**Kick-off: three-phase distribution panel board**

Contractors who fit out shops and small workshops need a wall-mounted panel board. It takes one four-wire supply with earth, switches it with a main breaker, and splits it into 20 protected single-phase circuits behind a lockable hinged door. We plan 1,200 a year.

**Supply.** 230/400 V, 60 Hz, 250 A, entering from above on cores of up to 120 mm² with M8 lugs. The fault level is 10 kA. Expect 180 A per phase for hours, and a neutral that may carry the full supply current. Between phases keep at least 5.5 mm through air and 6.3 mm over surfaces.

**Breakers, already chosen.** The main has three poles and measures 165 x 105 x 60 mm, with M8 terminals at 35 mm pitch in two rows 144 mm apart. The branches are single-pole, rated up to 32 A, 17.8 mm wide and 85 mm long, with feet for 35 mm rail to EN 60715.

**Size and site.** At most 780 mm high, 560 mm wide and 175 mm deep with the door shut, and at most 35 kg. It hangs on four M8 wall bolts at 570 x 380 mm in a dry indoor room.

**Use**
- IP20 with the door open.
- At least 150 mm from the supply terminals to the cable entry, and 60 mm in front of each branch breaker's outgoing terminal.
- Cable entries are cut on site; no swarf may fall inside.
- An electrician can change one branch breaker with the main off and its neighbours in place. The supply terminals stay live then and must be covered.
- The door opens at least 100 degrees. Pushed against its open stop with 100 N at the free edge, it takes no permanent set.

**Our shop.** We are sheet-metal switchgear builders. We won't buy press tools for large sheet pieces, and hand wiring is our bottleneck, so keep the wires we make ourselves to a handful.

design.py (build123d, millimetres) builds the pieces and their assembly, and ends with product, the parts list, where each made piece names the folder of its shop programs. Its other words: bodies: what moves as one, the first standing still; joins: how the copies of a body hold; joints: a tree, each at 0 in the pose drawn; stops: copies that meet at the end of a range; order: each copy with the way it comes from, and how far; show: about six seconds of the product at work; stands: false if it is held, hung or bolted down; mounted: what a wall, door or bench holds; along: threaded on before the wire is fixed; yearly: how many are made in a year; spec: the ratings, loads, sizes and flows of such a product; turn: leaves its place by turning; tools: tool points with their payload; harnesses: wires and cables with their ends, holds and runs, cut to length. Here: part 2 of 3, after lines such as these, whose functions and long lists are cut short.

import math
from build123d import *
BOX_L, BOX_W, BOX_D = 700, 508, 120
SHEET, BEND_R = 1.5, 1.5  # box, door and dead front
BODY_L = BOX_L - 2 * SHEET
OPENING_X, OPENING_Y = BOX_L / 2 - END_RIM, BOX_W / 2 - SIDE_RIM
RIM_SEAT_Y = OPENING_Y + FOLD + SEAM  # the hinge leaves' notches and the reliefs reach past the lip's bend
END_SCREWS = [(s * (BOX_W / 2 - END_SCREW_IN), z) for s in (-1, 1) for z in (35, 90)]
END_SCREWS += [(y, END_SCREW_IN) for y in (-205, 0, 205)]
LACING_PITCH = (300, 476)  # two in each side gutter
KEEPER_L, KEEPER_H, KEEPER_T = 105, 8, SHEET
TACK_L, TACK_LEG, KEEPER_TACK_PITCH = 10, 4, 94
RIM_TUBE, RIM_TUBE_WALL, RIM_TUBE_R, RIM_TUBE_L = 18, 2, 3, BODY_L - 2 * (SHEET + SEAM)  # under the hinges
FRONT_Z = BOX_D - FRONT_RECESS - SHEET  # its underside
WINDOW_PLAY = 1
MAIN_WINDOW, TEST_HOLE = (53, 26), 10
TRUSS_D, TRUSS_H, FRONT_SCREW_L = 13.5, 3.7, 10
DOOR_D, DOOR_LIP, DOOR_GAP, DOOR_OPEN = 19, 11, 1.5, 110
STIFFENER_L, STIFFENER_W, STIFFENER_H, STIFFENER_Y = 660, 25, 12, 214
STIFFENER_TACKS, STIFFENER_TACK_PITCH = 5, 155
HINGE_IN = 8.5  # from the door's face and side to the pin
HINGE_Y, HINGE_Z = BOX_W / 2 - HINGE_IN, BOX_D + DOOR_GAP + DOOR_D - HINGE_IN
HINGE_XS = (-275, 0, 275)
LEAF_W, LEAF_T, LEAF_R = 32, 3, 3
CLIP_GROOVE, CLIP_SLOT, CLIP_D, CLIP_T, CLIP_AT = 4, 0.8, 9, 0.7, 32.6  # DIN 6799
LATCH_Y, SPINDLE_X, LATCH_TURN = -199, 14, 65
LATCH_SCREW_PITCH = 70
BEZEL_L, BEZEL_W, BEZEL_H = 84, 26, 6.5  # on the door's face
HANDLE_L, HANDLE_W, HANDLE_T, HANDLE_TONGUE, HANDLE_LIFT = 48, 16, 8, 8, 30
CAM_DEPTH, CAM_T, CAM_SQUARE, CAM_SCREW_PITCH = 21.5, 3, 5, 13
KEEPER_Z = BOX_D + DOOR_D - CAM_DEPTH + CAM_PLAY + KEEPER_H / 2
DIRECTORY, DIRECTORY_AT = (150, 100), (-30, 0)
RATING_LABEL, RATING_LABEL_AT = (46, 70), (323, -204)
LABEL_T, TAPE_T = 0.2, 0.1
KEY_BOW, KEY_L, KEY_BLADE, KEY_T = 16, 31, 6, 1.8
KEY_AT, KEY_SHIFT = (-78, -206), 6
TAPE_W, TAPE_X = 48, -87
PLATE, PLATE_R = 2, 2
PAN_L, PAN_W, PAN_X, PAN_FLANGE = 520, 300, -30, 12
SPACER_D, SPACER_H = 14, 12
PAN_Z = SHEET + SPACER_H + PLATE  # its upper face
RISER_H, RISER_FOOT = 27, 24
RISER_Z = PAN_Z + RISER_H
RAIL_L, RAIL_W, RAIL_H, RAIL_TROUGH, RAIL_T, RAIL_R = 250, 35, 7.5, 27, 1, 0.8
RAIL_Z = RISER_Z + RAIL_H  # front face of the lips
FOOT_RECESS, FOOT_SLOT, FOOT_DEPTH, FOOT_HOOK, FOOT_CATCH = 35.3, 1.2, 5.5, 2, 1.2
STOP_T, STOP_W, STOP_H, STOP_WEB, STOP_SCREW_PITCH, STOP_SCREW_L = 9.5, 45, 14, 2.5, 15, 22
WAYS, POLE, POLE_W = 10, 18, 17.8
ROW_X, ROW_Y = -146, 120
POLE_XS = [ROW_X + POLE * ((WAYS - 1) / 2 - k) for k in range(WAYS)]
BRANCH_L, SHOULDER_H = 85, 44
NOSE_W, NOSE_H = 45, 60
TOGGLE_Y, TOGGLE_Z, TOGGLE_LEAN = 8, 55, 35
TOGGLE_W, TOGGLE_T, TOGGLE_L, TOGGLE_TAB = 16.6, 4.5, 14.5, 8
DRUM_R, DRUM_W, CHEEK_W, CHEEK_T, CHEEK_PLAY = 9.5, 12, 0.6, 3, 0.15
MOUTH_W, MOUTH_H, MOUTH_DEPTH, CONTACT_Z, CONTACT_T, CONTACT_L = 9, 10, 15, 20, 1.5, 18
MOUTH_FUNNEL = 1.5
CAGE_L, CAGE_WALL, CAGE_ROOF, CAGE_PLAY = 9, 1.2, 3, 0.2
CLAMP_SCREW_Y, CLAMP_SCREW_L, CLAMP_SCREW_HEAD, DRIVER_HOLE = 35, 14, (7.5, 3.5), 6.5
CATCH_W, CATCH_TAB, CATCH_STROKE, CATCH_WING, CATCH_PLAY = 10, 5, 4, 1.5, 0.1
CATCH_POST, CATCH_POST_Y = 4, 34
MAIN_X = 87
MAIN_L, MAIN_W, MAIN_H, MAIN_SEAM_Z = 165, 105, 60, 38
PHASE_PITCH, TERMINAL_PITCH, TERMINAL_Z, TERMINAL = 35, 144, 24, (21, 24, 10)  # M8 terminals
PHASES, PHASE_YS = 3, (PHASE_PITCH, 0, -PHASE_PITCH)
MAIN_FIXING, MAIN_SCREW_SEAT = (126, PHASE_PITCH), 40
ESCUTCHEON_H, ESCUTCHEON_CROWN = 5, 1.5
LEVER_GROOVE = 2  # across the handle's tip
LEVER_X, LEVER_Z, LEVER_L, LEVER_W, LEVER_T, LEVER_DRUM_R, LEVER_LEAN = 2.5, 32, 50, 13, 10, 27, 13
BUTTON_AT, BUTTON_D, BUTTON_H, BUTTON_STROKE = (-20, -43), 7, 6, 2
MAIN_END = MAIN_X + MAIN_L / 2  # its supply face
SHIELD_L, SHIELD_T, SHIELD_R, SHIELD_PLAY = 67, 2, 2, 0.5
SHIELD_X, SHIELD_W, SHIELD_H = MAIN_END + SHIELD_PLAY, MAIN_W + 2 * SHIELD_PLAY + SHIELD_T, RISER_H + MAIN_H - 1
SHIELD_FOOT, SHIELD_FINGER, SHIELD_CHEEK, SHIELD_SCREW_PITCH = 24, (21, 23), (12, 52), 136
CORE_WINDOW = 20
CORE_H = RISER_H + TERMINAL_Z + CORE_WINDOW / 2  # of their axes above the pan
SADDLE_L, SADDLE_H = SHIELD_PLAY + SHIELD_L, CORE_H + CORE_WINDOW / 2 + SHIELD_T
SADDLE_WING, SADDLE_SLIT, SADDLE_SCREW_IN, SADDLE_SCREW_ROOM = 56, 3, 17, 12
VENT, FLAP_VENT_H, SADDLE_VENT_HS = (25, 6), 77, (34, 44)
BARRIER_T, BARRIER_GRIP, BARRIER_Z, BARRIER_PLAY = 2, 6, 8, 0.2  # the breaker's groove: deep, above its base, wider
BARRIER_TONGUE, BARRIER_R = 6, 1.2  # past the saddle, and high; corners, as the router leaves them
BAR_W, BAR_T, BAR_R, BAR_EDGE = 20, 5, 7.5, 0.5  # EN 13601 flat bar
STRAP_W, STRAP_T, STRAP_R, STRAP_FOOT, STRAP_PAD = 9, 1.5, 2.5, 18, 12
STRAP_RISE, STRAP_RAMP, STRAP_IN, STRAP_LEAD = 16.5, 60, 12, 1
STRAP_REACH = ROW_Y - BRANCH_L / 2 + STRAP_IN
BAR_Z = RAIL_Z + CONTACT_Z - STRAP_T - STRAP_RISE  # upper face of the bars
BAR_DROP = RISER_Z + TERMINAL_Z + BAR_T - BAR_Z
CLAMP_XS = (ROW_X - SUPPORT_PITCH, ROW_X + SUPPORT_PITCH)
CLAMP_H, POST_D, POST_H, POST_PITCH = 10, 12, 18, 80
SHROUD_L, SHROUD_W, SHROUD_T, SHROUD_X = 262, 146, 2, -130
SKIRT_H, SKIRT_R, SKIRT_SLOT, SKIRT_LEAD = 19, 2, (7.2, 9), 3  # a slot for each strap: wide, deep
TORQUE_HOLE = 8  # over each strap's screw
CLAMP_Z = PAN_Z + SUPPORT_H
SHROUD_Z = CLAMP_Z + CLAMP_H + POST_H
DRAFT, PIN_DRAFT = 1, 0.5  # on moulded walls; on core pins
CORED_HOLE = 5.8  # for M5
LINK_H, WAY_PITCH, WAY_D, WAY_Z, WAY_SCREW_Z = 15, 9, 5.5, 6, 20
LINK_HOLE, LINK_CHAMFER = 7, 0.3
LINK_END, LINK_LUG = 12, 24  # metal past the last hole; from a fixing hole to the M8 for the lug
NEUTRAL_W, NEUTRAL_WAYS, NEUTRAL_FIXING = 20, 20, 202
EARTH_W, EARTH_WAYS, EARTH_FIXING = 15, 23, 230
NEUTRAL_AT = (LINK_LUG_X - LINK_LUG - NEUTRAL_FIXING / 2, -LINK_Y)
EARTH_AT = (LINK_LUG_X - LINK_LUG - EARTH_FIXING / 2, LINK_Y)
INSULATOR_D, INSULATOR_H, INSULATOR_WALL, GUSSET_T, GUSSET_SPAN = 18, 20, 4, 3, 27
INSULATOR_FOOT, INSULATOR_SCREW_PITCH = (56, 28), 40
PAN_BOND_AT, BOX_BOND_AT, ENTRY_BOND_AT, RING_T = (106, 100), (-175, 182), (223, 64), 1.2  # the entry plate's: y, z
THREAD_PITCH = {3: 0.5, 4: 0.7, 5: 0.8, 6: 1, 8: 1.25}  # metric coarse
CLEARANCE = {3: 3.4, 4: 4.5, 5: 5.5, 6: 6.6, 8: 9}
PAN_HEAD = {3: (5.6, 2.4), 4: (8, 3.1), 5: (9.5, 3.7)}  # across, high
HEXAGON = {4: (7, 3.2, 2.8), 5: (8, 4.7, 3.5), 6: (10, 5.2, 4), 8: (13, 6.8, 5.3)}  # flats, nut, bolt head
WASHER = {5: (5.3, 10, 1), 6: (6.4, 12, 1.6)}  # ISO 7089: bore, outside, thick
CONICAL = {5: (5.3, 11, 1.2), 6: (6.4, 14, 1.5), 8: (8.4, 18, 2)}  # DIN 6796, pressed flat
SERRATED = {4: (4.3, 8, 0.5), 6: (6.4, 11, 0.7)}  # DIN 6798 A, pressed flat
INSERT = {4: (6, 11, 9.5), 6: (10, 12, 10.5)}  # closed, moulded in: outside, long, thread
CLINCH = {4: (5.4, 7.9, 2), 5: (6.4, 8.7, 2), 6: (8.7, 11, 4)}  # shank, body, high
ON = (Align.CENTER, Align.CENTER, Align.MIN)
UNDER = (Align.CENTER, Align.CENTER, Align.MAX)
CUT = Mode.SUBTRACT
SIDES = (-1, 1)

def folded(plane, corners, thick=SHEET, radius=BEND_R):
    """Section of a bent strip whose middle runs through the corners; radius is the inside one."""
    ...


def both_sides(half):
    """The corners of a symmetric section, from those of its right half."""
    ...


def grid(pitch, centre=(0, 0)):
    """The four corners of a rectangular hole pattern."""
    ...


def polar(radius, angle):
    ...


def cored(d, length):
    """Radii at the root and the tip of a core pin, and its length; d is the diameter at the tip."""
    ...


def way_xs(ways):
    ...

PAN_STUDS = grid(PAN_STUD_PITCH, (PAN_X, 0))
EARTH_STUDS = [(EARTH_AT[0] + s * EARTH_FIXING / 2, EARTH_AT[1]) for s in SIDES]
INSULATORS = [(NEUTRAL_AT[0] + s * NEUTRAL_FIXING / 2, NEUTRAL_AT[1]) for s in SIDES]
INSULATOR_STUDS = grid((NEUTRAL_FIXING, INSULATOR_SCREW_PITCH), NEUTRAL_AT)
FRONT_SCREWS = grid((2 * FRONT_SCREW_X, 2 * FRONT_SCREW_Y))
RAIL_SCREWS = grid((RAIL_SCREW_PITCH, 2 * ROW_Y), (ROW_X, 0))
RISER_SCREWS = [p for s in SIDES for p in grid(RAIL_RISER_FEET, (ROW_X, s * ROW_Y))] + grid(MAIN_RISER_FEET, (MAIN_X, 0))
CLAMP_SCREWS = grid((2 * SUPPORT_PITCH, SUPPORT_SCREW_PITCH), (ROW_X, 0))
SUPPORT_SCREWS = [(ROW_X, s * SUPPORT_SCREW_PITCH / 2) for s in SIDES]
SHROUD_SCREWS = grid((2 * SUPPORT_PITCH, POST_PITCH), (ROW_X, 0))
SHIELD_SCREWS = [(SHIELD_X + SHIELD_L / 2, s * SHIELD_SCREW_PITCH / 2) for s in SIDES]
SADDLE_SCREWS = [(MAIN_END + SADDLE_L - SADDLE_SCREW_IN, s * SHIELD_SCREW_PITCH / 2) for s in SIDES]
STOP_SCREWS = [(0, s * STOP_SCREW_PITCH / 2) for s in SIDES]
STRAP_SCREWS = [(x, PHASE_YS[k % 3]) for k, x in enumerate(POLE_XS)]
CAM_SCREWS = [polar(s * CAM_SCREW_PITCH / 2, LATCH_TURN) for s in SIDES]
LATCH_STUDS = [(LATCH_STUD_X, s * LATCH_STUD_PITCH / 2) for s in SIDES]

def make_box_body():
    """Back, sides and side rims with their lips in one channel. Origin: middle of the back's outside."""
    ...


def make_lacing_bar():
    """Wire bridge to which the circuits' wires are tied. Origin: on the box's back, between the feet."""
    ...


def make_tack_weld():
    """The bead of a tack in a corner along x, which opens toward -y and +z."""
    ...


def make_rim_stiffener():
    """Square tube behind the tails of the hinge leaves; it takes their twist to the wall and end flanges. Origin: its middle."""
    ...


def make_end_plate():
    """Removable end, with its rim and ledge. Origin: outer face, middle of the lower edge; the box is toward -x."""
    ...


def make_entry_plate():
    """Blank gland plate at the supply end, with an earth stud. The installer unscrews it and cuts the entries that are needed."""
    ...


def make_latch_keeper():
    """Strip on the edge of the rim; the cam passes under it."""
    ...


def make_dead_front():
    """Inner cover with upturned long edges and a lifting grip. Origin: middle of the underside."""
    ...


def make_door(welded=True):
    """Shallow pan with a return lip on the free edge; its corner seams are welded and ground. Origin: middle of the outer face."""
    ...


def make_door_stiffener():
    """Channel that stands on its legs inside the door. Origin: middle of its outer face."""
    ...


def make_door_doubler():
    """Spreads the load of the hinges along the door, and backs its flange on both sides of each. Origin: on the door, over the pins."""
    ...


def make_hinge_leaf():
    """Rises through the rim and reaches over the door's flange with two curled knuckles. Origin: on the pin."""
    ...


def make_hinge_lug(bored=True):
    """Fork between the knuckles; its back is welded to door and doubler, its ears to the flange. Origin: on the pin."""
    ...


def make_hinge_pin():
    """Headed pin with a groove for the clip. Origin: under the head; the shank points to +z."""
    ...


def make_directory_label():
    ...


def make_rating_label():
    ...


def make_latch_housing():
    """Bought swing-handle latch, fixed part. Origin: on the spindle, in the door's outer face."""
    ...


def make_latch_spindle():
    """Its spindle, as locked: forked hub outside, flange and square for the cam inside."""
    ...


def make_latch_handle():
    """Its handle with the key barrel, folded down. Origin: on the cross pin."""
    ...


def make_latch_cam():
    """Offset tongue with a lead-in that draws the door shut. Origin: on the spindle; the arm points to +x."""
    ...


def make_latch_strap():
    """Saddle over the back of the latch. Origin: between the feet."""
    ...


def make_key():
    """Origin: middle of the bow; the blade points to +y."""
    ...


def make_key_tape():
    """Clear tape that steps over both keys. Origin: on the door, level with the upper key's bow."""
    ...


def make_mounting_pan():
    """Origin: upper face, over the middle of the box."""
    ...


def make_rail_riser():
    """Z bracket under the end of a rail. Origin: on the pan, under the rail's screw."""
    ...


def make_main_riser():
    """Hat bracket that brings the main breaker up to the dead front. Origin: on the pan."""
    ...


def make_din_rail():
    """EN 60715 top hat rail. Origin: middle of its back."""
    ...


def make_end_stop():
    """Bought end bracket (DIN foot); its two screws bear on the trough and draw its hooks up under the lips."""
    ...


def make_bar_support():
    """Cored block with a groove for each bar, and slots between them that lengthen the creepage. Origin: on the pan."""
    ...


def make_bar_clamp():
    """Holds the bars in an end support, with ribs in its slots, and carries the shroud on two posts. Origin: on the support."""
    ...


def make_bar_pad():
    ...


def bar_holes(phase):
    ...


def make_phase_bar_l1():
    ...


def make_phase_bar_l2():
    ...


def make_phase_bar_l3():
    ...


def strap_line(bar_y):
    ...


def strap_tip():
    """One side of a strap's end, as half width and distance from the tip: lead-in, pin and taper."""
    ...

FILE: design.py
def make_strap(bar_y):
    """Dips to one bar, bridges the others and enters a breaker at each end. Origin: on its bar."""
    with BuildPart() as strap:
        extrude(folded(Plane.YZ, strap_line(bar_y), STRAP_T, STRAP_R), STRAP_W / 2, both=True)
        with BuildSketch(Plane((0, -bar_y, STRAP_RISE))):
            Polygon(*[(x, STRAP_REACH - back) for x, back in strap_tip()], (STRAP_W / 2, STRAP_REACH), align=None)
            mirror(about=Plane.YZ)
            mirror(about=Plane.XZ)
        extrude(amount=STRAP_T, both=True, mode=CUT)
        with BuildSketch() as pad:
            Rectangle(STRAP_PAD, STRAP_PAD)
            chamfer(pad.vertices(), (STRAP_PAD - STRAP_W) / 2)
        extrude(amount=STRAP_T)
        Hole(CLEARANCE[5] / 2)
    return strap.part


def make_outer_strap():
    return make_strap(PHASE_PITCH)


def make_centre_strap():
    return make_strap(0)


def make_bar_shroud():
    """Clear cover. Its skirts are combs that hold both ends of each strap at the breakers' pitch. Origin: underside."""
    side, mid = (SHROUD_W - SHROUD_T) / 2, SHROUD_T / 2
    channel = both_sides([(side, mid), (side, SHROUD_T - SKIRT_H)])
    with BuildPart() as shroud:
        extrude(folded(Plane.YZ, channel, SHROUD_T, SKIRT_R), SHROUD_L / 2, both=True)
        with BuildSketch(Plane.XZ):
            with Locations([(x - SHROUD_X, SHROUD_T - SKIRT_H) for x in POLE_XS]):
                RectangleRounded(SKIRT_SLOT[0], 2 * SKIRT_SLOT[1], mid)
        extrude(amount=SHROUD_W / 2, both=True, mode=CUT)
        fillet(shroud.edges().filter_by(Axis.Y).group_by(Axis.Z)[0], SKIRT_LEAD)
        with Locations([(x - SHROUD_X, y) for x, y in SHROUD_SCREWS]):
            Hole(CLEARANCE[5] / 2)
        with Locations([(x - SHROUD_X, y) for x, y in STRAP_SCREWS]):
            Hole(TORQUE_HOLE / 2)
    return shroud.part


def make_phase_barrier():
    """Rigid wall between two bays. It drops into the breaker's groove and a slit in the saddle. Origin: as the saddle's."""
    back, front = SHIELD_T + SHIELD_PLAY, SADDLE_L - SHIELD_T - SHIELD_PLAY
    floor, groove, roof = SHIELD_T + BARRIER_PLAY, RISER_H + BARRIER_Z, SHIELD_H - SHIELD_T - SHIELD_PLAY
    slit, tip = CORE_H - CORE_WINDOW / 2 + SHIELD_PLAY, SADDLE_L + BARRIER_TONGUE
    with BuildPart() as barrier:
        with BuildSketch(Plane.XZ) as outline:
            Polygon((back, floor), (front, floor), (front, slit), (tip, slit), (tip, slit + BARRIER_TONGUE),
                    (SADDLE_L, slit + BARRIER_TONGUE), (SADDLE_L, roof), (-BARRIER_GRIP, roof), (-BARRIER_GRIP, groove),
                    (back, groove), align=None)
            levels = outline.vertices().group_by(Axis.Y)
            fillet([corner for level in levels[1:-1] for corner in level], BARRIER_R)
            levels = outline.vertices().group_by(Axis.Y)
            fillet(levels[0] + levels[-1], SHIELD_R)
        extrude(amount=BARRIER_T / 2, both=True)
    return barrier.part


def make_cable_saddle():
    """Floor of the bays. Its low wall is pushed against the breaker and shuts off the riser; the cores lie in its high one.

    Origin: on the pan, under the breaker's supply face.
    """
    mid, notch = SHIELD_T / 2, CORE_H - CORE_WINDOW / 2
    trough = [(mid, RISER_H + BARRIER_Z - SHIELD_PLAY), (mid, mid), (SADDLE_L - mid, mid), (SADDLE_L - mid, SADDLE_H)]
    with BuildPart() as saddle:
        extrude(folded(Plane.XZ, trough, SHIELD_T, SHIELD_R), MAIN_W / 2, both=True)
        with BuildSketch():  # wings for the screws, outside the bays
            with Locations((SADDLE_L / 2, 0)):
                RectangleRounded(SADDLE_WING, SHIELD_W + 2 * SHIELD_FOOT, SHIELD_R)
        extrude(amount=SHIELD_T)
        with BuildSketch(Plane.YZ.offset(SADDLE_L)):
            with Locations([(y, notch) for y in PHASE_YS]):
                RectangleRounded(CORE_WINDOW, SADDLE_H, CORE_WINDOW / 2 - mid, align=(Align.CENTER, Align.MIN))
            with Locations([(s * PHASE_PITCH / 2, notch) for s in SIDES]):
                RectangleRounded(SADDLE_SLIT, SADDLE_H, SHIELD_PLAY, align=(Align.CENTER, Align.MIN))
            with Locations([(y, z) for y in PHASE_YS for z in SADDLE_VENT_HS]):
                RectangleRounded(*VENT, mid)
        extrude(amount=-SHIELD_T, mode=CUT)
        fillet(saddle.edges().filter_by(Axis.X).group_by(Axis.Z)[-1], SHIELD_R)
        with Locations([(x - MAIN_END, y) for x, y in SHIELD_SCREWS + SADDLE_SCREWS]):
            Hole(CLEARANCE[6] / 2)
    return saddle.part


def make_supply_shield():
    """Hood on the saddle's wings, with a finger over each terminal well, cheeks beside the breaker and a flap down onto the cores.

    Origin: on the pan, next to the breaker.
    """
    leg, mid, fold = SHIELD_W / 2, SHIELD_T / 2, SHIELD_R + SHIELD_T
    hat = both_sides([(leg, SHIELD_H - mid), (leg, SHIELD_T + mid), (leg + SHIELD_FOOT, SHIELD_T + mid)])
    end = SHIELD_L + SHIELD_PLAY + mid
    flap = [(SHIELD_L / 2, SHIELD_H - mid), (end, SHIELD_H - mid), (end, CORE_H - SHIELD_R)]
    with BuildPart() as shield:
        extrude(folded(Plane.YZ, hat, SHIELD_T, SHIELD_R), SHIELD_L, dir=(1, 0, 0))
        toes = shield.edges().filter_by(Axis.Z).group_by(Axis.Y)
        fillet(toes[0] + toes[-1], SHIELD_R)
        with Locations((SHIELD_L, 0, SHIELD_H)):  # corner reliefs
            Box(2 * fold, PAN_W, fold + mid, align=UNDER, mode=CUT)
        extrude(folded(Plane.XZ, flap, SHIELD_T, SHIELD_R), leg + mid - fold, both=True)
        with BuildSketch(Plane.YZ.offset(end)):
            with Locations([(y, CORE_H + CORE_WINDOW / 2) for y in PHASE_YS]):
                RectangleRounded(CORE_WINDOW, CORE_H, CORE_WINDOW / 2 - mid, align=(Align.CENTER, Align.MAX))
            with Locations([(y, FLAP_VENT_H) for y in PHASE_YS]):
                RectangleRounded(*VENT, mid)
        extrude(amount=mid, both=True, mode=CUT)
        with BuildSketch(Plane.XY.offset(SHIELD_H)):
            with GridLocations(0, PHASE_PITCH, 1, PHASES):
                RectangleRounded(2 * SHIELD_FINGER[0], SHIELD_FINGER[1], SHIELD_R)
        extrude(amount=-SHIELD_T)
        with BuildSketch(*[Plane.XZ.offset(s * leg) for s in SIDES]):
            with Locations((0, RISER_H + mid)):
                RectangleRounded(2 * SHIELD_CHEEK[0], SHIELD_CHEEK[1], SHIELD_R, align=(Align.CENTER, Align.MIN))
        extrude(amount=mid, both=True)
        with Locations([(x - SHIELD_X, y) for x, y in SHIELD_SCREWS]):
            Hole(CLEARANCE[6] / 2)
        with Locations([(x - SHIELD_X, y) for x, y in SADDLE_SCREWS]):  # it lifts off over the saddle's screws
            Hole(SADDLE_SCREW_ROOM / 2)
    return shield.part


# ================================================================ Neutral and earth
def make_terminal_bar(width, ways, fixing):
    """Tunnel terminals with M4 screws, and an M8 for the supply's lug. Origin: underside, amid the ways."""
    with BuildPart() as bar:
        with Locations((LINK_LUG / 2, 0)):
            Box(fixing + LINK_LUG + 2 * LINK_END, width, LINK_H, align=ON)
        with Locations([(x, 0, WAY_Z) for x in way_xs(ways)]):
            Cylinder(WAY_D / 2, width, rotation=(90, 0, 0), mode=CUT)
            Cylinder(4 / 2, LINK_H, align=ON, mode=CUT)
        with GridLocations(fixing, 0, 2, 1):
            Hole(LINK_HOLE / 2)
        with Locations((fixing / 2 + LINK_LUG, 0)):
            Hole(8 / 2)
        mouths = bar.edges().filter_by(GeomType.CIRCLE)
        chamfer(mouths.group_by(Axis.Z)[-1] + mouths.group_by(Axis.Y)[0], LINK_CHAMFER)
    return bar.part


def make_neutral_bar():
    return make_terminal_bar(NEUTRAL_W, NEUTRAL_WAYS, NEUTRAL_FIXING)


def make_earth_bar():
    return make_terminal_bar(EARTH_W, EARTH_WAYS, EARTH_FIXING)


def make_neutral_insulator():
    """Hollow post with four gussets, moulded round a brass insert. Origin: on the box's back."""
    insert, wall = make_insert(6, tapped=False), INSULATOR_WALL
    with BuildPart() as insulator:
        with BuildSketch():
            for angle in (45, 135):
                Rectangle(GUSSET_SPAN + wall, GUSSET_T, rotation=angle)
        extrude(amount=INSULATOR_H - wall, taper=DRAFT)
        Cone(GUSSET_SPAN / 2, INSULATOR_D / 2, INSULATOR_H, align=ON, mode=Mode.INTERSECT)
        with BuildSketch():
            Circle(INSULATOR_D / 2)
        extrude(amount=INSULATOR_H, taper=DRAFT)
        fillet(insulator.edges().group_by(Axis.Z)[-1], 1)
        with BuildSketch():
            RectangleRounded(*INSULATOR_FOOT, 10, rotation=90)
        extrude(amount=wall, taper=DRAFT)
        foot = insulator.faces().filter_by(Plane.XY).sort_by(Axis.Z)[1]
        fillet(foot.inner_wires()[0].edges(), 1)
        with BuildSketch():
            Circle(INSULATOR_D / 2 - wall)
        extrude(amount=INSULATOR_H - INSERT[6][1] - wall, taper=DRAFT, mode=CUT)
        fillet(insulator.edges(Select.LAST).group_by(Axis.Z)[-1], 1.5)
        with Locations((0, 0, INSULATOR_H)):
            add(insert, mode=CUT)
        with GridLocations(0, INSULATOR_SCREW_PITCH, 1, 2):
            Cone(*cored(CORED_HOLE, wall), align=ON, mode=CUT)
    return insulator.part


# ================================================================ Bought breakers
def catch_section(y, play=0):
    """The rail catch across its wings, or with play the slot that guides it."""
    with BuildSketch(Plane.XZ.offset(-y)) as section:
        with Locations((0, play)):
            Rectangle(CATCH_W + 2 * play, FOOT_DEPTH + 2 * play, align=(Align.CENTER, Align.MAX))
            Rectangle(CATCH_W + 2 * (CATCH_WING + play), CATCH_WING + 2 * play, align=(Align.CENTER, Align.MAX))
    return section.sketch


def make_branch_breaker():
    """One pole with a DIN foot. Origin: on the rail's lips; the bars are toward -y."""
    end, nose, recess, slot = BRANCH_L / 2, NOSE_W / 2, FOOT_RECESS / 2, CHEEK_W + 2 * CHEEK_PLAY
    hook, heel = FOOT_HOOK - RAIL_W / 2, RAIL_W / 2 - FOOT_CATCH + CATCH_STROKE
    foot = [(-end, -FOOT_DEPTH), (hook - 2, -FOOT_DEPTH), (hook, -FOOT_SLOT - 1), (hook, -FOOT_SLOT), (-recess, -FOOT_SLOT),
            (-recess, 0), (heel, 0), (heel, -FOOT_DEPTH), (end, -FOOT_DEPTH)]
    front = both_sides([(nose, NOSE_H), (nose, SHOULDER_H), (end - 2, SHOULDER_H), (end, SHOULDER_H - 4)])
    apex = Vector(TOGGLE_Y, TOGGLE_Z - CHEEK_T / 2 / math.sin(math.radians(TOGGLE_LEAN)))
    floor, ceiling = CONTACT_Z - MOUTH_H - CAGE_WALL, CONTACT_Z + CONTACT_T + CLAMP_SCREW_L + CLAMP_SCREW_HEAD[1] + CAGE_PLAY
    contact = make_branch_contact()
    with BuildPart() as case:
        with BuildSketch(Plane.YZ) as side:
            Polygon(*foot, *front[::-1], align=None)
            fillet(side.vertices().group_by(Axis.Y)[-1], 1)
        extrude(amount=POLE_W / 2, both=True)
        with BuildSketch(*[Plane.YZ.offset(s * (DRUM_W + slot) / 2) for s in SIDES]):  # the toggle's cheeks swing here
            Polygon(apex, *[apex + polar(TOGGLE_L, 90 + s * TOGGLE_LEAN) for s in SIDES], align=None)
        extrude(amount=slot / 2, both=True, mode=CUT)
        with Locations(Location((0, TOGGLE_Y, TOGGLE_Z), (0, 90, 0))):
            Cylinder(DRUM_R, DRUM_W)
            Hole(CHEEK_T / 2 + 0.05)
        with PolarLocations(CLAMP_SCREW_Y, 2, 90), Locations(Rot(0, 0, -90)):
            with Locations((0, end - CLAMP_SCREW_Y, CONTACT_Z)):
                Box(MOUTH_W, 2 * MOUTH_DEPTH, MOUTH_H, align=UNDER, mode=CUT)
            with Locations((0, 0, floor)):  # cage and screw are captive here
                Box(MOUTH_W + 2 * CAGE_WALL + CAGE_PLAY, CAGE_L + CAGE_PLAY, ceiling - floor, align=ON, mode=CUT)
                Cylinder(DRIVER_HOLE / 2, SHOULDER_H, align=ON, mode=CUT)
            with Locations((0, 0, CONTACT_Z)):
                add(contact, mode=CUT)
        ends = case.faces().filter_by(Plane.XZ).sort_by(Axis.Y)
        chamfer([edge for face in (ends[0], ends[-1]) for edge in face.inner_wires()[0].edges()], MOUTH_FUNNEL)
        extrude(catch_section(heel, CATCH_PLAY), end, dir=(0, 1, 0), mode=CUT)
        with Locations((0, CATCH_POST_Y, CATCH_PLAY)):  # stops the catch both ways
            Box(CATCH_POST, CATCH_POST, FOOT_DEPTH, align=UNDER)
    return case.part


def make_branch_catch():
    """Its sprung slider, with a lead-in for the rail's lip and an eye for a screwdriver. Origin: as the breaker's."""
    tip, recess, end = RAIL_W / 2 - FOOT_CATCH, FOOT_RECESS / 2, BRANCH_L / 2 + CATCH_TAB
    with BuildPart() as catch:
        extrude(catch_section(end), end - tip)
        with BuildSketch(Plane.YZ):
            Polygon((recess, 0), (recess, -FOOT_SLOT), (tip, -FOOT_SLOT), (tip, -FOOT_SLOT - 0.5), (tip + 2, -FOOT_DEPTH),
                    (end, -FOOT_DEPTH), (end, 0), align=None)
        extrude(amount=POLE_W / 2, both=True, mode=Mode.INTERSECT)
        with BuildSketch():
            with Locations((0, CATCH_POST_Y - CATCH_STROKE / 2)):
                Rectangle(CATCH_POST + 2 * CATCH_PLAY, CATCH_POST + CATCH_STROKE)
            with Locations((0, end - CATCH_TAB / 2)):
                Rectangle(DRIVER_HOLE, 2)
        extrude(amount=-FOOT_DEPTH, mode=CUT)
    return catch.part


def make_branch_contact():
    """The plated end of its current path, in each terminal. Origin: on the contact face, under the screw."""
    with BuildPart() as contact:
        with Locations((0, (CAGE_L - CONTACT_L) / 2)):
            Box(MOUTH_W - CAGE_PLAY, CONTACT_L, CONTACT_T, align=ON)
    return contact.part


def make_branch_cage():
    """The steel loop round contact and conductor, tapped M5. Origin: on its floor."""
    inside = MOUTH_H + CONTACT_T
    with BuildPart() as cage:
        with BuildSketch(Plane.XZ):
            with Locations((0, -CAGE_WALL)):
                RectangleRounded(MOUTH_W + 2 * CAGE_WALL, CAGE_WALL + inside + CAGE_ROOF, CAGE_WALL,
                                 align=(Align.CENTER, Align.MIN))
            Rectangle(MOUTH_W, inside, align=(Align.CENTER, Align.MIN), mode=CUT)
        extrude(amount=CAGE_L / 2, both=True)
        with Locations((0, 0, inside)):
            Cylinder(5 / 2, CAGE_ROOF, align=ON, mode=CUT)
    return cage.part


def make_branch_toggle():
    """Its toggle, upright: a bar with a thumb tab, on two cheeks astride the drum. Origin: on the pivot."""
    cheeks = DRUM_W + 2 * CHEEK_PLAY + CHEEK_W
    with BuildPart() as toggle:
        with BuildSketch(Plane.YZ):
            with Locations((0, TOGGLE_L - TOGGLE_T / 2)):
                RectangleRounded(TOGGLE_T, TOGGLE_T, 1.5)
        extrude(amount=TOGGLE_W / 2, both=True)
        with Locations((0, -TOGGLE_T / 2, TOGGLE_L - TOGGLE_T / 2)):
            Box(TOGGLE_TAB, CHEEK_T, CHEEK_T)
        with GridLocations(cheeks, 0, 2, 1):
            Box(CHEEK_W, CHEEK_T, TOGGLE_L - TOGGLE_T / 2, align=ON)
        Cylinder(CHEEK_T / 2, cheeks + CHEEK_W, rotation=(0, 90, 0))
    return toggle.part


def make_main_breaker():
    """Three-pole moulded case. Origin: middle of its base; the supply comes from +x."""
    floor, well_x = TERMINAL_Z - TERMINAL[2], (TERMINAL_PITCH - TERMINAL[0]) / 2
    shoulder = Vector(MAIN_WINDOW[0] / 2, MAIN_H + ESCUTCHEON_H - ESCUTCHEON_CROWN)
    apex = Vector(LEVER_X, LEVER_Z - LEVER_T / 2 / math.sin(math.radians(LEVER_LEAN)))
    with BuildPart() as case:
        with BuildSketch():
            RectangleRounded(MAIN_L, MAIN_W, 2)
        extrude(amount=MAIN_H)
        chamfer(case.edges().group_by(Axis.Z)[-1], 1)
        with BuildSketch(Plane.XY.offset(MAIN_SEAM_Z)):  # seam of base and cover
            Rectangle(MAIN_L + 1, MAIN_W + 1)
            RectangleRounded(MAIN_L - 1, MAIN_W - 1, 1.5, mode=CUT)
        extrude(amount=0.8, mode=CUT)
        with BuildSketch(Plane.XY.offset(MAIN_H)):
            RectangleRounded(MAIN_WINDOW[0] - 2 * WINDOW_PLAY, MAIN_WINDOW[1] - 2 * WINDOW_PLAY, 2)
        extrude(amount=ESCUTCHEON_H + ESCUTCHEON_CROWN)
        with BuildSketch(Plane.XZ):
            with BuildLine():
                ThreePointArc((-shoulder.X, shoulder.Y), (0, MAIN_H + ESCUTCHEON_H), shoulder)
                Polyline(*both_sides([(shoulder.X, shoulder.Y + ESCUTCHEON_H), (shoulder.X, shoulder.Y)]))
            make_face()
        extrude(amount=MAIN_WINDOW[1], both=True, mode=CUT)
        fillet(case.faces().sort_by(Axis.Z)[-1].edges(), 1)
        with Locations((LEVER_X, 0, MAIN_H + 1)):
            Box(34, LEVER_W + 3, ESCUTCHEON_H, align=ON, mode=CUT)
        with BuildSketch(Plane.XZ):
            Polygon(apex, *[apex + polar(2 * LEVER_L, 90 + s * LEVER_LEAN) for s in SIDES], align=None)
            with Locations((LEVER_X, LEVER_Z)):
                Circle(LEVER_DRUM_R + 0.1)
        extrude(amount=LEVER_W / 2 + 0.15, both=True, mode=CUT)
        with Locations([(s * MAIN_L / 2, y, floor) for s in SIDES for y in PHASE_YS]):  # terminal wells
            Box(MAIN_L - 2 * well_x, TERMINAL[1], MAIN_H, align=ON, mode=CUT)
        with Locations([(s * TERMINAL_PITCH / 2, y, floor) for s in SIDES for y in PHASE_YS]):
            Cylinder(CLEARANCE[8] / 2, 6, align=UNDER, mode=CUT)
        with Locations([(well_x, y, z) for y in PHASE_YS for z in (44, 49, 54)]):  # arc vents
            Box(8, 16, 2.5, mode=CUT)
        with Locations([(MAIN_L / 2, s * PHASE_PITCH / 2, BARRIER_Z) for s in SIDES]):  # grooves for the barriers
            Box(2 * BARRIER_GRIP, BARRIER_T + BARRIER_PLAY, MAIN_H, align=ON, mode=CUT)
        with Locations([(x, y, MAIN_H) for x, y in grid(MAIN_FIXING)]):
            CounterBoreHole(5 / 2, 4.5, MAIN_H - MAIN_SCREW_SEAT)
        with Locations((*BUTTON_AT, MAIN_H - BUTTON_H - BUTTON_STROKE)):
            Cylinder(BUTTON_D / 2 + 0.1, MAIN_H, align=ON, mode=CUT)
            Box(BUTTON_D + 2.2, BUTTON_D + 2.2, BUTTON_STROKE + 2, align=ON, mode=CUT)
    return case.part


def make_main_toggle():
    """Its handle, upright. Origin: on the pivot."""
    with BuildPart() as toggle:
        Box(LEVER_T, LEVER_W, LEVER_L, align=ON)
        fillet(toggle.edges().group_by(Axis.Z)[-1], 2)
        with Locations((0, 0, LEVER_L)):
            Cylinder(LEVER_GROOVE / 2, LEVER_W, rotation=(90, 0, 0), mode=CUT)
        Cylinder(LEVER_DRUM_R, LEVER_W, rotation=(90, 0, 0))
    return toggle.part


def make_trip_button():
    with BuildPart() as button:
        Cylinder(BUTTON_D / 2, BUTTON_H, align=ON)
        Box(BUTTON_D + 2, BUTTON_D + 2, 2, align=ON)
    return button.part


def make_main_terminal():
    """One of its six plated pads, tapped M8. Origin: on the contact face."""
    with BuildPart() as terminal:
        Box(*TERMINAL, align=UNDER)
        Hole(8 / 2)
    return terminal.part


# ================================================================ Fasteners
def make_screw(d, length, head=None):
    """Pan or truss head with a cross recess. Origin: under the head."""
    across, high = head or PAN_HEAD[d]
    tip_r, tip_l = 0.38 * d, 0.12 * d
    with BuildPart() as screw:
        with BuildSketch(Plane.XZ) as half:
            Polygon((0, -length), (tip_r, -length), (d / 2, tip_l - length), (d / 2, 0), (across / 2, 0), (across / 2, high),
                    (0, high), align=None)
            fillet(half.vertices().sort_by_distance((across / 2, high))[0], 0.55 * high)
        revolve(axis=Axis.Z)
        with Locations([Location((0, 0, high), (0, 0, a)) for a in (0, 90)]):
            Box(0.5 * across, 0.2 * d, 0.6 * high, align=UNDER, mode=CUT)
    return screw.part


def make_front_screw():
    """M6 truss head with a cross recess."""
    with BuildPart() as screw:
        with BuildSketch(Plane.XZ):
            with BuildLine():
                Polyline((0, TRUSS_H), (0, -FRONT_SCREW_L), (2.4, -FRONT_SCREW_L), (3, 0.6 - FRONT_SCREW_L), (3, 0),
                         (TRUSS_D / 2, 0), (TRUSS_D / 2, 0.7))
                TangentArc((0, TRUSS_H), (TRUSS_D / 2, 0.7), tangent=(1, 0))
            make_face()
        revolve(axis=Axis.Z)
        with Locations([Location((0, 0, 1.2), (0, 0, a)) for a in (0, 90)]):
            Box(6.2, 1.2, TRUSS_H, align=ON, mode=CUT)
    return screw.part


def make_terminal_bolt():
    """ISO 4762 M8 x 16."""
    with BuildPart() as bolt:
        Cylinder(13 / 2, 8, align=ON)
        Cylinder(8 / 2, 16, align=UNDER)
        ends = bolt.edges().filter_by(GeomType.CIRCLE).sort_by(Axis.Z)
        chamfer([ends[0], ends[-1]], 0.6)
        with BuildSketch(Plane.XY.offset(8)):
            RegularPolygon(6 / 2, 6, major_radius=False)
        extrude(amount=-4.4, mode=CUT)
    return bolt.part


def make_bolt(d, length):
    flats, _, high = HEXAGON[d]
    with BuildPart() as bolt:
        with BuildSketch():
            RegularPolygon(flats / 2, 6, major_radius=False)
        extrude(amount=high)
        Cylinder(d / 2, length, align=UNDER)
        chamfer(bolt.edges().group_by(Axis.Z)[0], 0.6)
    return bolt.part


def make_nut(d):
    flats, high, _ = HEXAGON[d]
    with BuildPart() as nut:
        with BuildSketch():
            RegularPolygon(flats / 2, 6, major_radius=False)
            Circle(d / 2, mode=CUT)
        extrude(amount=high)
    return nut.part


def make_washer(bore, outside, thick):
    with BuildPart() as washer:
        Cylinder(outside / 2, thick, align=ON)
        Hole(bore / 2)
    return washer.part


def make_insert(d, tapped=True):
    """Knurled, with a neck that the plastic fills. Origin: its open face."""
    outside, length, thread = INSERT[d]
    with BuildPart() as insert:
        Cylinder(outside / 2, length, align=UNDER)
        with BuildSketch(Plane.XY.offset(-length / 2)):
            Circle(outside)
            Circle(outside / 2 - 0.4, mode=CUT)
        extrude(amount=1, both=True, mode=CUT)
        if tapped:
            Cylinder(d / 2, thread, align=UNDER, mode=CUT)
    return insert.part


def make_clinch_nut(d):
    shank, body, high = CLINCH[d]
    with BuildPart() as nut:
        Cylinder(body / 2, high, align=ON)
        Cylinder(shank / 2, 0.9, align=UNDER)
        Hole(d / 2)
    return nut.part


def make_stud(d, length):
    with BuildPart() as stud:
        Cylinder(d / 2, length, align=ON)
        chamfer(stud.edges().group_by(Axis.Z)[-1], d / 10)
    return stud.part


def make_hinge_clip():
    with BuildPart() as clip:
        with BuildSketch():
            Circle(CLIP_D / 2)
            Circle(CLIP_GROOVE / 2, mode=CUT)
            Rectangle(CLIP_D, 0.85 * CLIP_GROOVE, align=(Align.MIN, Align.CENTER), mode=CUT)
        extrude(amount=CLIP_T)
    return clip.part


# ================================================================ Places
FLIP, TURN = Rot(180, 0, 0), {-1: Rot(0, 0, 180), 1: Rot(0, 0, 0)}
END_PLACES = [TURN[s] * Pos(BOX_L / 2, 0, 0) for s in SIDES]
HINGE_PLACES = [Pos(x, HINGE_Y, HINGE_Z) for x in HINGE_XS]
SWUNG = Rot(-DOOR_OPEN, 0, 0)
DOOR_PLACE = Pos(0, HINGE_Y, HINGE_Z) * SWUNG * Pos(0, -HINGE_Y, HINGE_IN)
DOOR_INSIDE = DOOR_PLACE * Pos(0, 0, -SHEET)
STIFFENER_FOOT = DOOR_INSIDE * Location((0, STIFFENER_Y - STIFFENER_W / 2, 0), (0, 180, 0))
TACK_PLACES = [*[Pos(s * KEEPER_TACK_PITCH / 2, -OPENING_Y, BOX_D) for s in SIDES],
               *[STIFFENER_FOOT * p for p in GridLocations(STIFFENER_TACK_PITCH, 0, STIFFENER_TACKS, 1)]]
END_SEATS = [p * Pos(0, y, z) * Rot(0, 90, 0) for p in END_PLACES for y, z in END_SCREWS]
FRONT_SEATS = [Pos(*p, FRONT_Z + SHEET) for p in FRONT_SCREWS]
LATCH_BACK = DOOR_INSIDE * Pos(0, LATCH_Y, 0) * FLIP
LATCH_PLACE = DOOR_PLACE * Pos(SPINDLE_X, LATCH_Y, 0)
SPINDLE_PLACE = LATCH_PLACE * Rot(0, 0, -LATCH_TURN)
HANDLE_PLACE = SPINDLE_PLACE * Pos(0, 0, BEZEL_H + HANDLE_T / 2) * Rot(0, HANDLE_LIFT, 0)
CAM_PLACE = SPINDLE_PLACE * Pos(0, 0, -CAM_DEPTH - CAM_T) * Rot(0, 0, -90)
MAIN_PLACE = Pos(MAIN_X, 0, RISER_Z)
LEVER_PLACE = MAIN_PLACE * Pos(LEVER_X, 0, LEVER_Z) * Rot(0, LEVER_LEAN, 0)
BUTTON_PLACE = MAIN_PLACE * Pos(*BUTTON_AT, MAIN_H - BUTTON_H)
TERMINAL_PLACES = [MAIN_PLACE * Pos(s * TERMINAL_PITCH / 2, y, TERMINAL_Z) for s in SIDES for y in PHASE_YS]
TERMINAL_SEATS = [p * Pos(0, 0, BAR_T) for p in TERMINAL_PLACES[:3]] + TERMINAL_PLACES[3:]
BRANCH_PLACES = [Pos(x, s * ROW_Y, RAIL_Z) * TURN[s] for s in SIDES for x in POLE_XS]
TOGGLE_PLACES = [p * Pos(0, TOGGLE_Y, TOGGLE_Z) * Rot(TOGGLE_LEAN, 0, 0) for p in BRANCH_PLACES]
CONTACT_PLACES = [p * TURN[s] * Pos(0, CLAMP_SCREW_Y, CONTACT_Z) for p in BRANCH_PLACES for s in SIDES]
CAGE_PLACES = [p * Pos(0, 0, -(STRAP_T, MOUTH_H)[k % 2]) for k, p in enumerate(CONTACT_PLACES)]  # shut on a strap; open
STOP_OUT = ((WAYS - 1) * POLE + POLE_W + STOP_T) / 2
STOPS = [(ROW_X + i * STOP_OUT, s * ROW_Y) for s in SIDES for i in SIDES]
NEUTRAL_PLACE, EARTH_PLACE = Pos(*NEUTRAL_AT, SHEET + INSULATOR_H), Pos(*EARTH_AT, SHEET)
LUG_SEATS = [NEUTRAL_PLACE * Pos(NEUTRAL_FIXING / 2 + LINK_LUG, 0, LINK_H), EARTH_PLACE * Pos(EARTH_FIXING / 2 + LINK_LUG, 0, LINK_H)]
PAN_SEATS = [Pos(*p, PAN_Z) for p in PAN_STUDS]
BOND_SEATS = [Pos(*BOX_BOND_AT, SHEET), Pos(*PAN_BOND_AT, PAN_Z), Location((BODY_L / 2, *ENTRY_BOND_AT), (0, -90, 0))]
EARTH_SEATS = [*[Pos(*p, SHEET + LINK_H) for p in EARTH_STUDS], *[p * Pos(0, 0, RING_T) for p in BOND_SEATS]]
NUT_SEATS = [p * Pos(0, 0, WASHER[6][2]) for p in PAN_SEATS] + [p * Pos(0, 0, CONICAL[6][2]) for p in EARTH_SEATS]
NEUTRAL_SEATS = [Pos(*p, SHEET + INSULATOR_H + LINK_H) for p in INSULATORS]
CLAMP_SEATS = [Pos(*p, CLAMP_Z + CLAMP_H) for p in CLAMP_SCREWS]
SUPPORT_SEATS = [Pos(*p, CLAMP_Z) for p in SUPPORT_SCREWS]
INSULATOR_SEATS = [Pos(*p, SHEET + INSULATOR_WALL) for p in INSULATOR_STUDS]
SHIELD_SEATS = [Pos(*p, PAN_Z + 2 * SHIELD_T) for p in SHIELD_SCREWS] + [Pos(*p, PAN_Z + SHIELD_T) for p in SADDLE_SCREWS]

if __name__ == "__main__":
    hinge_leaf, hinge_lug, hinge_pin = make_hinge_leaf(), make_hinge_lug(), make_hinge_pin()
    hinge_clip, key, front_screw, tack_weld = make_hinge_clip(), make_key(), make_front_screw(), make_tack_weld()
    lacing_bar, pan_spacer = make_lacing_bar(), make_washer(CLEARANCE[6], SPACER_D, SPACER_H)
    rail_riser, din_rail, end_stop, bar_pad = make_rail_riser(), make_din_rail(), make_end_stop(), make_bar_pad()

    bar_support, bar_clamp, insulator = make_bar_support(), make_bar_clamp(), make_neutral_insulator()
    outer_strap, centre_strap, phase_barrier = make_outer_strap(), make_centre_strap(), make_phase_barrier()
    branch_breaker, branch_toggle, main_terminal = make_branch_breaker(), make_branch_toggle(), make_main_terminal()
    branch_catch, branch_contact, branch_cage = make_branch_catch(), make_branch_contact(), make_branch_cage()
    branch_screw, terminal_bolt = make_screw(5, CLAMP_SCREW_L, CLAMP_SCREW_HEAD), make_terminal_bolt()
    m3x6, m4x6, m4x10, m4x12, m4x45 = (make_screw(*size) for size in ((3, 6), (4, 6), (4, 10), (4, 12), (4, 45)))
    m5x8, m5x12, m5x45, m5x55 = (make_screw(5, length) for length in (8, 12, 45, 55))
    stop_screw, post_insert, insert = make_screw(3, STOP_SCREW_L), make_insert(4), make_insert(6)
    m6x25, m8x16, nut_4, nut_5, nut_6 = make_bolt(6, 25), make_bolt(8, 16), make_nut(4), make_nut(5), make_nut(6)
    washer_5, washer_6 = (make_washer(*size) for size in WASHER.values())
    conical_5, conical_6, conical_8 = (make_washer(*size) for size in CONICAL.values())
    serrated_4, serrated_6 = (make_washer(*size) for size in SERRATED.values())
    clinch_4, clinch_5, clinch_6 = (make_clinch_nut(d) for d in CLINCH)
    box_stud, earth_stud, insulator_stud, latch_stud = make_stud(6, 25), make_stud(6, 15), make_stud(5, 12), make_stud(4, 10)

    assembly = Compound(children=[
        Location() * make_box_body(),  # Box body-1
        Pos(0, RIM_SEAT_Y + RIM_TUBE / 2, BOX_D - SHEET - RIM_TUBE / 2) * make_rim_stiffener(),  # Rim stiffener-1
        END_PLACES[0] * make_end_plate(),  # End plate-1
        END_PLACES[1] * make_entry_plate(),  # Entry plate-1
        *[p * Pos(-2 * SHEET, y, z) * Rot(0, -90, 0) * clinch_4 for p in END_PLACES for y, z in END_SCREWS],  # End plate nut
        *[p * serrated_4 for p in END_SEATS],  # Serrated washer M4
        *[p * Pos(0, 0, SERRATED[4][2]) * m4x6 for p in END_SEATS],  # End plate screw
        Location((0, KEEPER_T - OPENING_Y, KEEPER_Z), (90, 0, 0)) * make_latch_keeper(),  # Latch keeper-1
        *[p * tack_weld for p in TACK_PLACES],  # Tack weld
        *[Pos(*p, SHEET) * lacing_bar for p in grid(LACING_PITCH)],  # Lacing bar
        *[Pos(*p, 0) * box_stud for p in PAN_STUDS + EARTH_STUDS],  # Box stud
        Pos(0, 0, FRONT_Z) * make_dead_front(),  # Dead front-1
        *[Pos(*p, FRONT_Z - SHEET) * FLIP * clinch_6 for p in FRONT_SCREWS],  # Dead front nut
        *[p * serrated_6 for p in FRONT_SEATS],  # Serrated washer M6
        *[p * Pos(0, 0, SERRATED[6][2]) * front_screw for p in FRONT_SEATS],  # Dead front screw

        DOOR_PLACE * make_door(),  # Door-1
        DOOR_INSIDE * Pos(0, STIFFENER_Y, -STIFFENER_H) * make_door_stiffener(),  # Door stiffener-1
        DOOR_INSIDE * Pos(0, HINGE_Y, 0) * make_door_doubler(),  # Door doubler-1
        *[p * hinge_leaf for p in HINGE_PLACES],  # Hinge leaf
        *[p * SWUNG * hinge_lug for p in HINGE_PLACES],  # Hinge lug
        *[p * Pos(-LEAF_W / 2, 0, 0) * Rot(0, 90, 0) * hinge_pin for p in HINGE_PLACES],  # Hinge pin
        *[p * Pos(CLIP_AT - LEAF_W / 2, 0, 0) * Rot(0, 90, 0) * hinge_clip for p in HINGE_PLACES],  # Hinge clip
        DOOR_INSIDE * Pos(*DIRECTORY_AT, -LABEL_T) * make_directory_label(),  # Directory label-1
        DOOR_INSIDE * Pos(*RATING_LABEL_AT, -LABEL_T) * make_rating_label(),  # Rating label-1
        *[DOOR_INSIDE * Pos(KEY_AT) * p * key for p in (Pos(0, -KEY_SHIFT, -KEY_T), Pos(0, 0, -2 * KEY_T))],  # Key
        DOOR_INSIDE * Location((TAPE_X, KEY_AT[1], 0), (0, 180, 0)) * make_key_tape(),  # Key tape-1

        LATCH_PLACE * make_latch_housing(),  # Latch housing-1
        SPINDLE_PLACE * make_latch_spindle(),  # Latch spindle-1
        HANDLE_PLACE * make_latch_handle(),  # Latch handle-1
        CAM_PLACE * make_latch_cam(),  # Latch cam-1
        *[CAM_PLACE * Pos(p) * FLIP * m3x6 for p in CAM_SCREWS],  # Cam screw
        *[LATCH_BACK * Pos(s * LATCH_SCREW_PITCH / 2, 0, 0) * m4x6 for s in SIDES],  # Latch screw
        LATCH_BACK * make_latch_strap(),  # Latch strap-1
        *[LATCH_BACK * Pos(*p, -SHEET) * latch_stud for p in LATCH_STUDS],  # Latch stud
        *[LATCH_BACK * Pos(*p, SHEET) * nut_4 for p in LATCH_STUDS],  # Latch nut

        Pos(0, 0, PAN_Z) * make_mounting_pan(),  # Mounting pan-1
        *[Pos(*p, SHEET) * pan_spacer for p in PAN_STUDS],  # Pan spacer
        *[p * washer_6 for p in PAN_SEATS + NEUTRAL_SEATS],  # Washer M6
        *[p * conical_6 for p in EARTH_SEATS],  # Conical washer M6
        *[p * nut_6 for p in NUT_SEATS],  # Nut M6
        *[Pos(x, y, PAN_Z) * TURN[1 if x > ROW_X else -1] * rail_riser for x, y in RAIL_SCREWS],  # Rail riser
        Pos(MAIN_X, 0, PAN_Z) * make_main_riser(),  # Main riser-1
        *[Pos(*p, RISER_Z - PLATE) * FLIP * clinch_5 for p in RAIL_SCREWS],  # Rail riser nut
        *[MAIN_PLACE * Pos(*p, -PLATE) * FLIP * clinch_4 for p in grid(MAIN_FIXING)],  # Main riser nut
        *[Pos(*p, PAN_Z + PLATE) * m5x8 for p in RISER_SCREWS],  # Riser screw
        *[Pos(ROW_X, s * ROW_Y, RISER_Z) * din_rail for s in SIDES],  # DIN rail
        *[Pos(*p, RISER_Z + RAIL_T) * m5x8 for p in RAIL_SCREWS],  # Rail screw
        *[Pos(*p, RAIL_Z + FOOT_SLOT - RAIL_T) * end_stop for p in STOPS],  # End stop
        *[Pos(*p, RISER_Z + RAIL_T) * Pos(*q, STOP_SCREW_L) * stop_screw for p in STOPS for q in STOP_SCREWS],  # End stop screw

        MAIN_PLACE * make_main_breaker(),  # Main breaker-1
        LEVER_PLACE * make_main_toggle(),  # Main toggle-1
        BUTTON_PLACE * make_trip_button(),  # Trip button-1
        *[p * main_terminal for p in TERMINAL_PLACES],  # Main terminal
        *[MAIN_PLACE * Pos(*p, MAIN_SCREW_SEAT) * m4x45 for p in grid(MAIN_FIXING)],  # Main screw
        *[p * conical_8 for p in TERMINAL_SEATS + LUG_SEATS],  # Conical washer M8
        *[p * Pos(0, 0, CONICAL[8][2]) * terminal_bolt for p in TERMINAL_SEATS],  # Terminal bolt
        *[p * branch_breaker for p in BRANCH_PLACES],  # Branch breaker
        *[p * branch_toggle for p in TOGGLE_PLACES],  # Branch toggle
        *[p * branch_catch for p in BRANCH_PLACES],  # Branch catch
        *[p * branch_contact for p in CONTACT_PLACES],  # Branch terminal
        *[p * branch_cage for p in CAGE_PLACES],  # Branch cage
        *[p * Pos(0, 0, CONTACT_T + CLAMP_SCREW_L) * branch_screw for p in CONTACT_PLACES],  # Branch terminal screw

        *[Pos(x, 0, PAN_Z) * bar_support for x in (*CLAMP_XS, ROW_X)],  # Bar support
        TERMINAL_PLACES[0] * make_phase_bar_l1(),  # Phase bar L1-1
        TERMINAL_PLACES[1] * make_phase_bar_l2(),  # Phase bar L2-1
        TERMINAL_PLACES[2] * make_phase_bar_l3(),  # Phase bar L3-1
        *[Pos(x, y, BAR_Z) * bar_pad for x in CLAMP_XS for y in PHASE_YS],  # Bar pad
        *[Pos(x, 0, CLAMP_Z) * bar_clamp for x in CLAMP_XS],  # Bar clamp
        *[Pos(*p, SHROUD_Z) * post_insert for p in SHROUD_SCREWS],  # Post insert
        *[p * washer_5 for p in CLAMP_SEATS + SUPPORT_SEATS + INSULATOR_SEATS + SHIELD_SEATS],  # Washer M5
        *[p * Pos(0, 0, WASHER[5][2]) * m5x55 for p in CLAMP_SEATS],  # Bar clamp screw
        *[p * Pos(0, 0, WASHER[5][2]) * m5x45 for p in SUPPORT_SEATS],  # Bar support screw
        *[Pos(x, y, BAR_Z) * TURN[y // PHASE_PITCH] * outer_strap for x, y in STRAP_SCREWS if y],  # Outer strap
        *[Pos(x, y, BAR_Z) * centre_strap for x, y in STRAP_SCREWS if not y],  # Centre strap
        *[Pos(*p, BAR_Z + STRAP_T) * conical_5 for p in STRAP_SCREWS],  # Conical washer M5
        *[Pos(*p, BAR_Z + STRAP_T + CONICAL[5][2]) * m5x8 for p in STRAP_SCREWS],  # Strap screw
        Pos(SHROUD_X, 0, SHROUD_Z) * make_bar_shroud(),  # Bar shroud-1
        *[Pos(*p, SHROUD_Z + SHROUD_T) * m4x10 for p in SHROUD_SCREWS],  # Shroud screw
        *[Pos(MAIN_END, s * PHASE_PITCH / 2, PAN_Z) * phase_barrier for s in SIDES],  # Phase barrier
        Pos(MAIN_END, 0, PAN_Z) * make_cable_saddle(),  # Cable saddle-1
        Pos(SHIELD_X, 0, PAN_Z) * make_supply_shield(),  # Supply shield-1
        *[p * Pos(0, 0, WASHER[5][2]) * m5x12 for p in SHIELD_SEATS],  # Shield screw

        *[Pos(*p, 0) * insulator_stud for p in INSULATOR_STUDS],  # Insulator stud
        *[Pos(*p, SHEET) * insulator for p in INSULATORS],  # Neutral insulator
        *[Pos(*p, SHEET + INSULATOR_H) * insert for p in INSULATORS],  # Insulator insert
        *[p * Pos(0, 0, WASHER[5][2]) * nut_5 for p in INSULATOR_SEATS],  # Insulator nut
        NEUTRAL_PLACE * make_neutral_bar(),  # Neutral bar-1
        *[p * Pos(0, 0, WASHER[6][2]) * m6x25 for p in NEUTRAL_SEATS],  # Neutral bar bolt
        *[NEUTRAL_PLACE * Pos(x, 0, WAY_SCREW_Z) * m4x12 for x in way_xs(NEUTRAL_WAYS)],  # Neutral terminal screw
        EARTH_PLACE * make_earth_bar(),  # Earth bar-1
        *[EARTH_PLACE * Pos(x, 0, WAY_SCREW_Z) * m4x12 for x in way_xs(EARTH_WAYS)],  # Earth terminal screw
        *[p * Pos(0, 0, CONICAL[8][2]) * m8x16 for p in LUG_SEATS],  # Lug bolt
        *[p * Pos(0, 0, -thick) * earth_stud for p, thick in zip(BOND_SEATS, (SHEET, PLATE, SHEET))],  # Earth stud
    ])


# ================================================================ Product
def copies(piece, last, first=1):
    return [f"{piece}-{n}" for n in range(first, last + 1)]


def made(folder, material, finish, **more):
    return {"folder": folder, "material": material, "finish": finish, **more}


def bought(name, material, finish, grams, **more):
    return {"bought": name, "material": material, "finish": finish, "grams": grams, **more}


def threads(d, points, top, bottom, male=False):
    """Metric coarse threads along z."""
    return [{"male": male, "d": d, "pitch": THREAD_PITCH[d], "from": [x, y, top], "to": [x, y, bottom]} for x, y, *_ in points]


def bar_threads(phase):
    return threads(5, bar_holes(phase), BAR_T - BAR_DROP, -BAR_DROP)


def link_threads(ways, fixing):
    return threads(4, [(x, 0) for x in way_xs(ways)], LINK_H, WAY_Z) + threads(8, [(fixing / 2 + LINK_LUG, 0)], LINK_H, 0)


def put(names, way=(0, 0, 1), travel=60):
    return {"put": names, "from": list(way), "travel": travel}


def hinge(name, on, moves, place, axis, angle, **more):
    return {"name": name, "type": "hinge", "on": on, "moves": moves, "at": list(place.position), "axis": list(axis),
            "range": [0, angle], **more}


def slide(name, moves, place, axis, stroke, **more):
    return {**hinge(name, "box", moves, place, axis, stroke, **more), "type": "slide"}


def stops(joint, travel, moving, fixed):
    return [{"joint": joint, "at": at, "between": [moving, fixed]} for at in (0, travel)]


def fitted_steps(copy, inserts, way=(0, 0, 1), lift=60):
    """A bracket comes with its clinch nuts in it, a moulding with its inserts."""
    return [{"group": copy.lower(), "steps": [{"put": [copy]}, put(inserts, way)]}, put([f"@{copy.lower()}"], travel=lift)]


def branch_unit(n):
    """The copies of one bought breaker."""
    terminals = [copy for piece in ("terminal", "cage", "terminal screw") for copy in copies(f"Branch {piece}", 2 * n, 2 * n - 1)]
    return [f"Branch breaker-{n}", f"Branch toggle-{n}", f"Branch catch-{n}", *terminals]
